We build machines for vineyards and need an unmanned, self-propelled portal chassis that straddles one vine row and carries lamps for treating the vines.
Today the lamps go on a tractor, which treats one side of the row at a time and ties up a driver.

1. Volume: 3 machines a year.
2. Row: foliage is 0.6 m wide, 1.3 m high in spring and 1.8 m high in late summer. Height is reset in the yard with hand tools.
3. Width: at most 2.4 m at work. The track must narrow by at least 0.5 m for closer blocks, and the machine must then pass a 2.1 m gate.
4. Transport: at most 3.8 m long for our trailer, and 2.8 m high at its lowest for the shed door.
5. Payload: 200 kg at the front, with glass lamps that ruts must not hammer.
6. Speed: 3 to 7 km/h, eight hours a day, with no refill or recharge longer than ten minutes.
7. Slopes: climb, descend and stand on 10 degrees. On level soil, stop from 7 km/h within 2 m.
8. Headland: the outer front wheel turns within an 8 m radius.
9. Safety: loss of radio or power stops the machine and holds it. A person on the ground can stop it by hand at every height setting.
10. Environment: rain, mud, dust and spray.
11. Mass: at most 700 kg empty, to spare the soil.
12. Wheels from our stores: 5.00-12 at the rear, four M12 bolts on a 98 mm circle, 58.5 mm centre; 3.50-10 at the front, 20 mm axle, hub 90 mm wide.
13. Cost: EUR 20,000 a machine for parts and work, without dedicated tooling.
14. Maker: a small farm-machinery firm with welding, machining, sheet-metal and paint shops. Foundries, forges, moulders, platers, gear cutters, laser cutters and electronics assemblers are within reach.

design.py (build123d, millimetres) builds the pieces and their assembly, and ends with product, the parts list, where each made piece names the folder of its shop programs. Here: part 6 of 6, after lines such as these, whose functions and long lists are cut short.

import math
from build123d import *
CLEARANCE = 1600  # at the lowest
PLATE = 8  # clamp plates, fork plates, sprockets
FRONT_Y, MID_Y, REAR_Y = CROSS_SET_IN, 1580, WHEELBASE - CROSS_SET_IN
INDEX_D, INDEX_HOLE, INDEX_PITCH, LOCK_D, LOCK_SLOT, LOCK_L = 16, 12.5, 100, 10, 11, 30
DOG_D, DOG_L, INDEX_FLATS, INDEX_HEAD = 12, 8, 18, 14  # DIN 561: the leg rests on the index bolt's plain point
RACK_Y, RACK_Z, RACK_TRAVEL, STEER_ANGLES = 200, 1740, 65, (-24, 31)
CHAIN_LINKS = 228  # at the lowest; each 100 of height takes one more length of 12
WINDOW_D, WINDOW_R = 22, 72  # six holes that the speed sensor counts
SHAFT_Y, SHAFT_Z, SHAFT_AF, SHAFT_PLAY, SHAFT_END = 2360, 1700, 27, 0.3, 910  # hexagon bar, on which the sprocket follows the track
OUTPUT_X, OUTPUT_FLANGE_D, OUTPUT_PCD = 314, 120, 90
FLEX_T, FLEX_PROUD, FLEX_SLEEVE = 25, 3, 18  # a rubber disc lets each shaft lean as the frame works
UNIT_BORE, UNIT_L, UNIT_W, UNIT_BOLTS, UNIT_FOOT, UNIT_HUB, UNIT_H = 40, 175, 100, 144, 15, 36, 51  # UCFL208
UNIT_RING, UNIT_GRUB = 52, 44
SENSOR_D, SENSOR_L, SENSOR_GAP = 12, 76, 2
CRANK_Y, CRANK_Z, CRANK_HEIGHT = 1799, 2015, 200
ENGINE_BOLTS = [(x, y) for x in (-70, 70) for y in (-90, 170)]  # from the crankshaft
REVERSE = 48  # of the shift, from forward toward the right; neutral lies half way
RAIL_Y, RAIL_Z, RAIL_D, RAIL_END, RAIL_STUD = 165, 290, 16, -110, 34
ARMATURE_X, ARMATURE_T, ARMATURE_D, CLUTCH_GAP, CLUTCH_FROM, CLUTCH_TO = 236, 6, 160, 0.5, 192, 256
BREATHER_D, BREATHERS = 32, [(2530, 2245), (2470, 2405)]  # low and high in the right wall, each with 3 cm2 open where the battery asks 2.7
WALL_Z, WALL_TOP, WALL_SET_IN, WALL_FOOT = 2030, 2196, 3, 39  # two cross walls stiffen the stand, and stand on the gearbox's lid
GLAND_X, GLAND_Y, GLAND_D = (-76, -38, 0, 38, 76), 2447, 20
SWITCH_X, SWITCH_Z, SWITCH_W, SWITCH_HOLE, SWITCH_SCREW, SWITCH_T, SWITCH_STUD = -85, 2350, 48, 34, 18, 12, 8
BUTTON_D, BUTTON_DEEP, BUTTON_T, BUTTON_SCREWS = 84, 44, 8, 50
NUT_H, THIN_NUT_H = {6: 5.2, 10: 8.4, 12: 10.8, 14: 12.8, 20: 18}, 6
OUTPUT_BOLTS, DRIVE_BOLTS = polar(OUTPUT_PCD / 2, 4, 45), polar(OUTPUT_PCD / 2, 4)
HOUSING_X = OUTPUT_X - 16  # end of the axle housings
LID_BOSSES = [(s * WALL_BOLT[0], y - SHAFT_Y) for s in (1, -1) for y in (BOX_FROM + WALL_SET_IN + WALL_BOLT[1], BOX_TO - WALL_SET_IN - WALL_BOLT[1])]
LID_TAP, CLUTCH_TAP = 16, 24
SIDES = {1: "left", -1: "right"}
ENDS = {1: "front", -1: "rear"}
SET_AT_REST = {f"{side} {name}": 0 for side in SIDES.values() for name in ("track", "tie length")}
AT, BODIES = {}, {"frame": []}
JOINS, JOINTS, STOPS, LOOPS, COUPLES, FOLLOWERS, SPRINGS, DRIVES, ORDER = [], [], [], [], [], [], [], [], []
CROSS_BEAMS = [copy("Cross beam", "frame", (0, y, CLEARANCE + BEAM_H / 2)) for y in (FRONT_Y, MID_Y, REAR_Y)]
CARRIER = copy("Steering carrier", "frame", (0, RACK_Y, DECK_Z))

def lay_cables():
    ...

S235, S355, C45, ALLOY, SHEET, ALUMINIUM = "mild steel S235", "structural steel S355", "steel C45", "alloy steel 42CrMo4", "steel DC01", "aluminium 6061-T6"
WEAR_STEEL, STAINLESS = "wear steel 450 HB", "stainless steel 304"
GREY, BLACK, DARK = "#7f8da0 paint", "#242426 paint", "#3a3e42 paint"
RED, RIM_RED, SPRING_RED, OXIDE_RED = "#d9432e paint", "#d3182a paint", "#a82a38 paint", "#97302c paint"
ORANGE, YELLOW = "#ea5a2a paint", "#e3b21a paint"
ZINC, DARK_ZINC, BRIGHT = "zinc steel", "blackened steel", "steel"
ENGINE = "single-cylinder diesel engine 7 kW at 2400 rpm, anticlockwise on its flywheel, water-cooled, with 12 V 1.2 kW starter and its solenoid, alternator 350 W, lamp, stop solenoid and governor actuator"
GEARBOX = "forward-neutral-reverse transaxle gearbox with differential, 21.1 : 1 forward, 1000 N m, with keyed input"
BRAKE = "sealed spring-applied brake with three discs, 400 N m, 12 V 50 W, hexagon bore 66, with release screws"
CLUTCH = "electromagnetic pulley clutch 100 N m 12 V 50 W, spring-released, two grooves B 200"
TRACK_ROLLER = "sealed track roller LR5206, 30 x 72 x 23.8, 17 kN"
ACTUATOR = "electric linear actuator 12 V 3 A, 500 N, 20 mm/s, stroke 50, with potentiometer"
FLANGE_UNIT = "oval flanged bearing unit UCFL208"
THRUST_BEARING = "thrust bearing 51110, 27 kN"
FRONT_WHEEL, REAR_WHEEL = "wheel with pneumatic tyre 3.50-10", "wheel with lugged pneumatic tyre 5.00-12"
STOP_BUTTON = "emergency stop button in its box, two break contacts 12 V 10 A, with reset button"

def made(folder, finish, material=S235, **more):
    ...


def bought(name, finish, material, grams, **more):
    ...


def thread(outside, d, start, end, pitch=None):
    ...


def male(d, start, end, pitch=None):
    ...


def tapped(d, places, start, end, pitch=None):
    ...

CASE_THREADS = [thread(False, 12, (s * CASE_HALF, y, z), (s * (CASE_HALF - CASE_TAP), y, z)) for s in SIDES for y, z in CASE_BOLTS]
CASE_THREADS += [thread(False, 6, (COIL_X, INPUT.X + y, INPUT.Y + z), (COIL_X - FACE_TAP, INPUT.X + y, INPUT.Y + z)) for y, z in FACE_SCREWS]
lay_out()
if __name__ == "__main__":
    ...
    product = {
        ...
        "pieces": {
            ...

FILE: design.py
            "Tie collar": made("tie_collar", BLACK),
            "Tie rod": made("tie_rod", "blackened steel", ALLOY),
            "Strut": made("strut", GREY, S355),
            "Strut flange": made("strut_flange", GREY, S355),
            "Axle flange": made("axle_flange", BLACK, S355),
            "Stub axle": made("stub_axle", BLACK, ALLOY),
            "Wheel hub": made("wheel_hub", OXIDE_RED, C45),
            "Inner spacer": made("inner_spacer", BRIGHT),
            "Outer spacer": made("outer_spacer", BRIGHT),
            "Hub washer": made("hub_washer", ZINC),
            "Brake": bought(BRAKE, OXIDE_RED, "steel", 9300),
            "Brake seal": bought(BRAKE, "black rubber", "rubber NBR", 35),
            "Brake rotor": bought(BRAKE, "steel", "steel with friction linings", 1200),
            "Brake driver": made("brake_driver", OXIDE_RED, C45),
            "Rear rim": bought(REAR_WHEEL, "#e9edf2 paint", "steel", 5200),
            "Rear tyre": bought(REAR_WHEEL, "black rubber", "rubber", 7300),
            "Sprocket": made("sprocket", OXIDE_RED, C45),
            "Leg chain": bought(f"sealed roller chain 530, 41 kN, {CHAIN_LINKS} links, with connecting links and six lengths of 12 for the higher settings", "blackened steel", "steel", 4000),
            "Idler roller": made("idler_roller", "black plastic", "acetal (POM)"),
            "Idler arm": made("idler_arm", GREY),
            "Idler tab": made("idler_tab", GREY),
            "Scissor arm": made("scissor_arm", BLACK),
            "Tension spring": made("tension_spring", ZINC, "spring steel"),
            "Upper shaft": made("upper_shaft", BRIGHT, ALLOY),
            "Flex disc": bought("flexible coupling disc 120 x 25, eight sleeves M10 on PCD 90, 600 N m", "black rubber", "rubber with cord and steel sleeves", 600, threads=tapped(10, DRIVE_BOLTS, FLEX_T + 2 * FLEX_PROUD, FLEX_PROUD)),
            "Shaft flange": made("shaft_flange", BRIGHT, C45),
            "Sprocket hub": made("sprocket_hub", OXIDE_RED, C45),
            "Upright sole": made("upright_sole", GREY),
            "Bearing upright": made("bearing_upright", GREY, threads=[*tapped(SENSOR_D, [(0, -WINDOW_R)], -PLATE / 2, PLATE / 2, 1)]),
            "Flange bearing unit": bought(FLANGE_UNIT, OXIDE_RED, "cast iron", 1200),
            "Flange bearing insert": bought(FLANGE_UNIT, "steel", "steel", 400, threads=[thread(False, 8, (0, k * UNIT_RING / 2, UNIT_GRUB), (0, k * UNIT_BORE / 2, UNIT_GRUB)) for k in (-1, 1)]),
            "Speed sensor": bought("inductive speed sensor M12 x 1, 10 to 30 V, range 4", "nickel", "brass", 45, threads=[male(SENSOR_D, 0, SENSOR_L, 1)]),
            "Bearer": made("bearer", DARK),
            "Bearer shim": made("bearer_shim", "stainless steel", STAINLESS),
            "Engine bed": made("engine_bed", DARK),
            "Subframe foot": made("subframe_foot", DARK),
            "Transom": made("transom", DARK),
            "Transom ear": made("transom_ear", DARK),
            "Engine block": bought(ENGINE, DARK, "cast iron", 42000, threads=tapped(12, ENGINE_BOLTS, -CRANK_HEIGHT, 22 - CRANK_HEIGHT)),
            "Engine tank": bought(ENGINE, BLACK, "steel", 6500),
            "Engine hood": bought(ENGINE, ORANGE, "steel", 900),
            "Engine panel": bought(ENGINE, ORANGE, "steel", 120),
            "Engine lamp": bought(ENGINE, "#dfe4e6 plastic", "plastic", 150),
            "Engine starter": bought(ENGINE, "#5c5d5a paint", "steel", 3120),
            "Engine starter cover": bought(ENGINE, RED, "steel", 150),
            "Engine starter cap": bought(ENGINE, "aluminium", "aluminium", 80),
            "Engine knob": bought(ENGINE, "red plastic", "plastic", 15),
            "Engine filter": bought(ENGINE, YELLOW, "plastic", 150),
            "Flywheel": bought(ENGINE, DARK, "cast iron", 18000),
            "Engine pulley": bought(ENGINE, DARK, "cast iron", 2000),
            "V-belt": bought("raw-edge V-belt BX 1800", "black rubber", "rubber", 330),
            "Gearbox case": bought(GEARBOX, DARK, "cast iron", 20000, threads=CASE_THREADS),
            "Gearbox lid": bought(GEARBOX, RED, "cast iron", 2500, threads=tapped(8, LID_BOSSES, WALL_Z - SHAFT_Z, WALL_Z - SHAFT_Z - LID_TAP)),
            "Gearbox plug": bought(GEARBOX, "red plastic", "plastic", 12),
            "Input shaft": bought(GEARBOX, "steel", "steel", 1150, threads=tapped(12, [(0, 0)], CLUTCH_TO - 1, CLUTCH_TO - 1 - CLUTCH_TAP)),
            "Sliding pinion": bought(GEARBOX, "steel", "steel", 330),
            "Reverse idler": bought(GEARBOX, "steel", "steel", 1100),
            "Lay shaft": bought(GEARBOX, "steel", "steel", 2600),
            "Intermediate wheel": bought(GEARBOX, "steel", "steel", 520),
            "Third shaft": bought(GEARBOX, "steel", "steel", 2800),
            "Differential cage": bought(GEARBOX, "steel", "steel", 5000),
            "Differential pinion": bought(GEARBOX, "steel", "steel", 170),
            "Left output shaft": bought(GEARBOX, "steel", "steel", 2900, threads=tapped(10, OUTPUT_BOLTS, OUTPUT_X, HOUSING_X + 2)),
            "Right output shaft": bought(GEARBOX, "steel", "steel", 2900, threads=tapped(10, OUTPUT_BOLTS, -OUTPUT_X, -HOUSING_X - 2)),
            "Gearbox bearing 6205": bought(GEARBOX, "steel", "steel", 128),
            "Gearbox bearing NJ205": bought(GEARBOX, "steel", "steel", 140),
            "Gearbox bearing 6206": bought(GEARBOX, "steel", "steel", 199),
            "Gearbox seal": bought(GEARBOX, "black rubber", "rubber NBR", 12),
            "Gearbox shaft seal": bought(GEARBOX, "black rubber", "rubber NBR", 9),
            "Gearbox rail seal": bought(GEARBOX, "black rubber", "rubber NBR", 4),
            "Shift fork": bought(GEARBOX, "steel", "steel", 520, threads=[thread(True, 10, (RAIL_END - RAIL_STUD, RAIL_Y, RAIL_Z), (RAIL_END - 16, RAIL_Y, RAIL_Z))]),
            "Shift arm": made("shift_arm", ZINC),
            "Clutch coil": bought(CLUTCH, BLACK, "steel", 2000),
            "Clutch pulley": bought(CLUTCH, OXIDE_RED, "steel", 3200),
            "Clutch armature": bought(CLUTCH, OXIDE_RED, "steel", 750),
            "Clutch hub": bought(CLUTCH, OXIDE_RED, "steel", 900),
            "Actuator": bought(ACTUATOR, "aluminium", "aluminium", 760),
            "Actuator rod": bought(ACTUATOR, "aluminium", "aluminium", 90),
            "Box stand": made("box_stand", RED),
            "Stand wall": made("stand_wall", RED),
            "Guard hood": made("guard_hood", RED, SHEET),
            "Guard cheek": made("guard_cheek", RED, SHEET),
            "Guard post": made("guard_post", ZINC),
            "Actuator anchor": made("actuator_anchor", RED),
            "Box shell": made("box_shell", RED, SHEET),
            "Box floor": made("box_floor", RED, SHEET),
            "Box back": made("box_back", RED, SHEET),
            "Box lid": made("box_lid", RED, SHEET),
            "Lid gasket": bought("self-adhesive closed-cell foam strip 10 x 4", "black rubber", "foam", 6),
            "Breather": bought("louvred breather M32 x 1.5 with filter, 3 cm2 open, IP54", "black plastic", "PA6", 12, threads=[male(BREATHER_D, 0, -9, 1.5)]),
            "Breather nut": bought("gland lock nut M32 x 1.5", "black plastic", "PA6", 3, threads=tapped(BREATHER_D, [(0, 0)], 0, THIN_NUT_H, 1.5)),
            "Battery": bought("sealed AGM starter battery 12 V 40 Ah, size B20, 330 A, with central vent", "black plastic", "plastic", 10500),
            "Battery clamp": bought("battery post clamp, JIS T1", "nickel", "brass", 40),
            "Fused battery clamp": bought("battery post clamp, JIS T1, with a slow fuse 250 A and a fuse 30 A", "nickel", "brass", 75),
            "Cable saddle": bought("self-adhesive cable saddle 24 x 9", "black plastic", "PA6", 1),
            "Battery tray": made("battery_tray", ZINC),
            "Battery bar": made("battery_bar", ZINC),
            "Control board": made("control_board", "green", "FR4"),
            "Battery isolator": bought("double-pole battery isolator switch 12 V 200 A, 1000 A for 5 s", "black plastic", "plastic", 160, threads=tapped(5, [(k * SWITCH_SCREW,) * 2 for k in (-1, 1)], 0, SWITCH_T)),
            "Radio receiver": bought("safety radio receiver 2.4 GHz, 12 V, serial output, two monitored stop relays that open on the stop key or 0.2 s without signal", "black plastic", "plastic", 90),
            "Starter relay": bought("sealed starter relay 12 V 70 A, coil 80 ohm, with a fuse 40 A", "black plastic", "plastic", 60),
            "Cable gland": bought("cable gland M20 x 1.5 with multi-hole seal", "black plastic", "PA6", 12, threads=[male(GLAND_D, 0, -9, 1.5)]),
            "Gland nut": bought("gland lock nut M20 x 1.5", "black plastic", "PA6", 2, threads=tapped(GLAND_D, [(0, 0)], 0, THIN_NUT_H, 1.5)),
            "Grommet": bought("rubber grommet, hole 12, bore 8, panel 3", "black rubber", "rubber EPDM", 1),
            "Leg button bracket": made("button_bracket", BLACK),
            "Stop station": bought(STOP_BUTTON, OXIDE_RED, "plastic", 150, threads=tapped(5, [(k * BUTTON_SCREWS / 2, 0) for k in (-1, 1)], 0, 14)),
            "Stop collar": bought(STOP_BUTTON, "#d9d4cc plastic", "plastic", 15),
            "Stop mushroom": bought(STOP_BUTTON, "red plastic", "plastic", 15),
            "Bearing 6204 inner ring": {"bought": "BEARING 6204"},
            "Bearing 6204 outer ring": {"bought": "BEARING 6204"},
            "Bearing 6201 inner ring": {"bought": "BEARING 6201"},
            "Bearing 6201 outer ring": {"bought": "BEARING 6201"},
            "Bearing 6207 inner ring": bought("ball bearing 6207-2RS, 35 x 72 x 17", "steel", "steel", 90),
            "Bearing 6207 outer ring": bought("ball bearing 6207-2RS, 35 x 72 x 17", "steel", "steel", 200),
            "Bearing 6205 inner ring": bought("ball bearing 6205-2RS, 25 x 52 x 15", "steel", "steel", 40),
            "Bearing 6205 outer ring": bought("ball bearing 6205-2RS, 25 x 52 x 15", "steel", "steel", 88),
            "Bearing LR5206 inner ring": bought(TRACK_ROLLER, "steel", "steel", 100),
            "Bearing LR5206 outer ring": bought(TRACK_ROLLER, "steel", "steel", 380),
            "Thrust bearing shaft washer": bought(THRUST_BEARING, "steel", "steel", 105),
            "Thrust bearing housing washer": bought(THRUST_BEARING, "steel", "steel", 55),
            "Bore circlip 32": bought("bore circlip DIN 472 32 x 1.2, groove 33.7 x 1.3", "blackened steel", "spring steel", 2.5, flexible=True),
            "Bore circlip 52": bought("bore circlip DIN 472 52 x 2, groove 55 x 2.15", "blackened steel", "spring steel", 10, flexible=True),
            "Bore circlip 72": bought("bore circlip DIN 472 72 x 2.5, groove 75 x 2.65", "blackened steel", "spring steel", 22, flexible=True),
            "Shaft circlip 25": bought("circlip DIN 471 25 x 1.2", "blackened steel", "spring steel", 1.9),
            "Shaft circlip 30": bought("circlip DIN 471 30 x 1.5", "blackened steel", "spring steel", 3.3),
            "Spring pin": bought("slotted spring pin ISO 8752 12 x 65", "blackened steel", "spring steel", 36),
            "Spring pin 6x45": bought("slotted spring pin ISO 8752 6 x 45", "blackened steel", "spring steel", 6),
            "Spring pin 8x45": bought("slotted spring pin ISO 8752 8 x 45", "blackened steel", "spring steel", 11),
            "Spring pin 16x20": bought("slotted spring pin ISO 8752 16 x 20", "blackened steel", "spring steel", 19),
            "Bolt M6x16": {"bought": "ISO4017 M6x16"},
            "Bolt M6x20": {"bought": "ISO4017 M6x20"},
            "Bolt M8x16": {"bought": "ISO4017 M8x16"},
            "Bolt M8x20": {"bought": "ISO4017 M8x20"},
            "Bolt M8x25": {"bought": "ISO4017 M8x25"},
            "Bolt M10x25": {"bought": "ISO4017 M10x25"},
            "Bolt M10x30": {"bought": "ISO4017 M10x30"},
            "Bolt M12x20": {"bought": "ISO4017 M12x20"},
            "Bolt M12x25": {"bought": "ISO4017 M12x25"},
            "Bolt M12x60": {"bought": "ISO4017 M12x60"},
            "Bolt M12x80": {"bought": "ISO4017 M12x80"},
            "Bolt M14x45": {"bought": "ISO4017 M14x45"},
            "Bolt M16x30": bought("hexagon set screw with full dog point DIN 561 M16 x 30, 8.8", ZINC, "steel", 72, threads=[male(INDEX_D, 0, DOG_L - LOCK_L)]),
            "Cap screw M3x6": {"bought": "ISO4762 M3x6"},
            "Cap screw M5x10": {"bought": "ISO4762 M5x10"},
            "Cap screw M5x12": {"bought": "ISO4762 M5x12"},
            "Cap screw M5x16": {"bought": "ISO4762 M5x16"},
            "Cap screw M5x20": {"bought": "ISO4762 M5x20"},
            "Cap screw M6x16": {"bought": "ISO4762 M6x16"},
            "Cap screw M8x70": {"bought": "ISO4762 M8x70"},
            "Cap screw M10x40": {"bought": "ISO4762 M10x40"},
            "Cap screw M12x40": {"bought": "ISO4762 M12x40"},
            "Countersunk screw M10x25": {"bought": "ISO10642 M10x25"},
            "Set screw M5x8": {"bought": "ISO4026 M5x8"},
            "Set screw M6x8": {"bought": "ISO4026 M6x8"},
            "Set screw M8x10": {"bought": "ISO4026 M8x10"},
            "Shoulder screw 8x20": bought("shoulder screw 8 x 20, M6", "blackened steel", "steel", 15, threads=[male(6, 0, -11)]),
            "Shoulder screw 8x30": bought("shoulder screw 8 x 30, M6", "blackened steel", "steel", 19, threads=[male(6, 0, -11)]),
            "Shoulder screw 12x15": bought("shoulder screw 12 x 15, M10", "blackened steel", "steel", 39, threads=[male(10, 0, -16)]),
            "Shoulder screw 12x40": bought("shoulder screw 12 x 40, M10", "blackened steel", "steel", 61, threads=[male(10, 0, -16)]),
            "Lock nut M6": {"bought": "ISO7040 M6"},
            "Lock nut M10": {"bought": "ISO7040 M10"},
            "Lock nut M12": {"bought": "ISO7040 M12"},
            "Lock nut M14": {"bought": "ISO7040 M14"},
            "Lock nut M20": {"bought": "ISO10511 M20x1.5"},
            "Thin nut M10": {"bought": "ISO4035 M10"},
            "Thin nut M12": {"bought": "ISO4035 M12"},
            "Thin nut M12x1": {"bought": "ISO4035 M12x1"},
            "Washer M12": {"bought": "ISO7089 M12"},
            "Conical washer M10": bought("conical spring washer DIN 6796 10", "blackened steel", "spring steel", 6.5),
            "Thick washer M12": bought("hardened washer DIN 6340 13 x 35 x 5", "blackened steel", "steel", 33),
            "Stud M6x240": {"bought": "ROD M6x240"},
            "Stud M10x800": {"bought": "ROD M10x800"},
            "Clinch nut M5": {"bought": "CLINCH M5"},
            "Standoff M3x10": {"bought": "STANDOFF M3x10"},
        },
        "bodies": BODIES, "joins": JOINS, "joints": JOINTS, "stops": STOPS, "loops": LOOPS, "couples": COUPLES, "followers": FOLLOWERS, "springs": SPRINGS, "drives": DRIVES, "order": ORDER,
        "rolls": {"along": [0, -1, 0], "driven_by": "rear left wheel",
                  "wheels": [[f"{end} {side} wheel", f"{end.title()} tyre-{k}"] for end in ENDS.values() for k, side in enumerate(SIDES.values(), 1)]},
        "tools": [{"on": CROSS_BEAMS[0], "at": [0, FRONT_Y, CLEARANCE], "payload_kg": 200}],
        "carries": [{"on": [CROSS_BEAMS[0]], "newtons": 2000}],
        # Rails, all 12 V from the battery, which the engine's alternator charges through the starter cable:
        #   starter  through a slow 250 A fuse on the post and one pole of the isolator, 25 mm2, 250 A for seconds (0.45 V lost); back by the earth cable to the engine block
        #   trigger  from the starter's stud through the starter relay and its 40 A fuse to the starter's solenoid, 4 mm2, 35 A to pull in
        #   board    through a 30 A fuse on the post and the other pole, 4 mm2, 25 A at most: the open isolator parts the board from battery and alternator, and the engine stops
        #   logic    fuse 3 A: controller, receiver, speed sensors, stop loop, and 5 V for watchdog, encoder and potentiometer
        #   drive    behind the contactors K1 and K2 in series: steering bridge, and four fuses of 7.5 A for the clutch, each brake and aux
        #   aux      shift actuator, fuel solenoid, the starter relay's coil, lamp
        # Loads, each with its driver or input and its cable:
        #   steering motor 8.5 A peak   VNH5019, limited by its current sense, 2 x 2.5 mm2; its encoder on D2 and D3, 4 x 0.25, zeroed at the slot's ends
        #   shift 3 A                   DRV8871, only at rest with the clutch open; potentiometer on A7, 5 x 0.5
        #   clutch 4.2 A                its own MOSFET, ramped for a soft start, 2 x 0.75; it opens without power
        #   brakes 4.2 A each           a MOSFET each, 2 x 1 with a coiled length at the leg; they close without power
        #                               the open latch turns these three off, and their current dies against 26 V in 0.05 s: on level soil the laden machine
        #                               stops from 7 km/h in 1.1 m, of which 0.15 m is delay
        #   engine                      fuel solenoid (it stops without power) and lamp, a MOSFET each; governor on D9, 6 x 0.75
        #   starter relay 0.15 A        its own MOSFET, 2 x 0.5
        #   speed sensors               D8 and D10, 3 x 0.25 each
        #   stop buttons                both break contacts of each in the loop of the latch K3, which feeds the coils of K1 and K2 and picks up only on a reset button, 6 x 0.34 each;
        #                               the controller reads the loop, the latch, and the point between the contactors, so that it finds a welded one
        #   receiver                    serial input, and its two stop relays in the same loop, 7 x 0.25
        #   watchdog                    two timers, one for each contactor, that the controller must pulse on A0 every 0.1 s; the first also opens the loop
        "cables": lay_cables(),
        "show": [{"move": {"clutch": CLUTCH_GAP, "shift": REVERSE, **SET_AT_REST}, "seconds": 0.6},
                 {"move": {"clutch": 0, "shift": 0, **SET_AT_REST}, "seconds": 0.6},
                 {"move": {"differential": 180, **SET_AT_REST}, "seconds": 1.2, "steady": True},
                 {"move": {"differential": 360, "left output": 15, "steering": RACK_TRAVEL, **SET_AT_REST}, "seconds": 1.2, "steady": True},
                 {"move": {"differential": 630, "steering": -RACK_TRAVEL, **SET_AT_REST}, "seconds": 1.8, "steady": True},
                 {"move": {"differential": 810, "left output": 0, "steering": 0, **SET_AT_REST}, "seconds": 1.2, "steady": True}],
        "spec": {"grams": 520000, "volts": 12, "mates": [["Wheel hub-1", "PCD 98"], ["Wheel hub-2", "PCD 98"]]},
    }
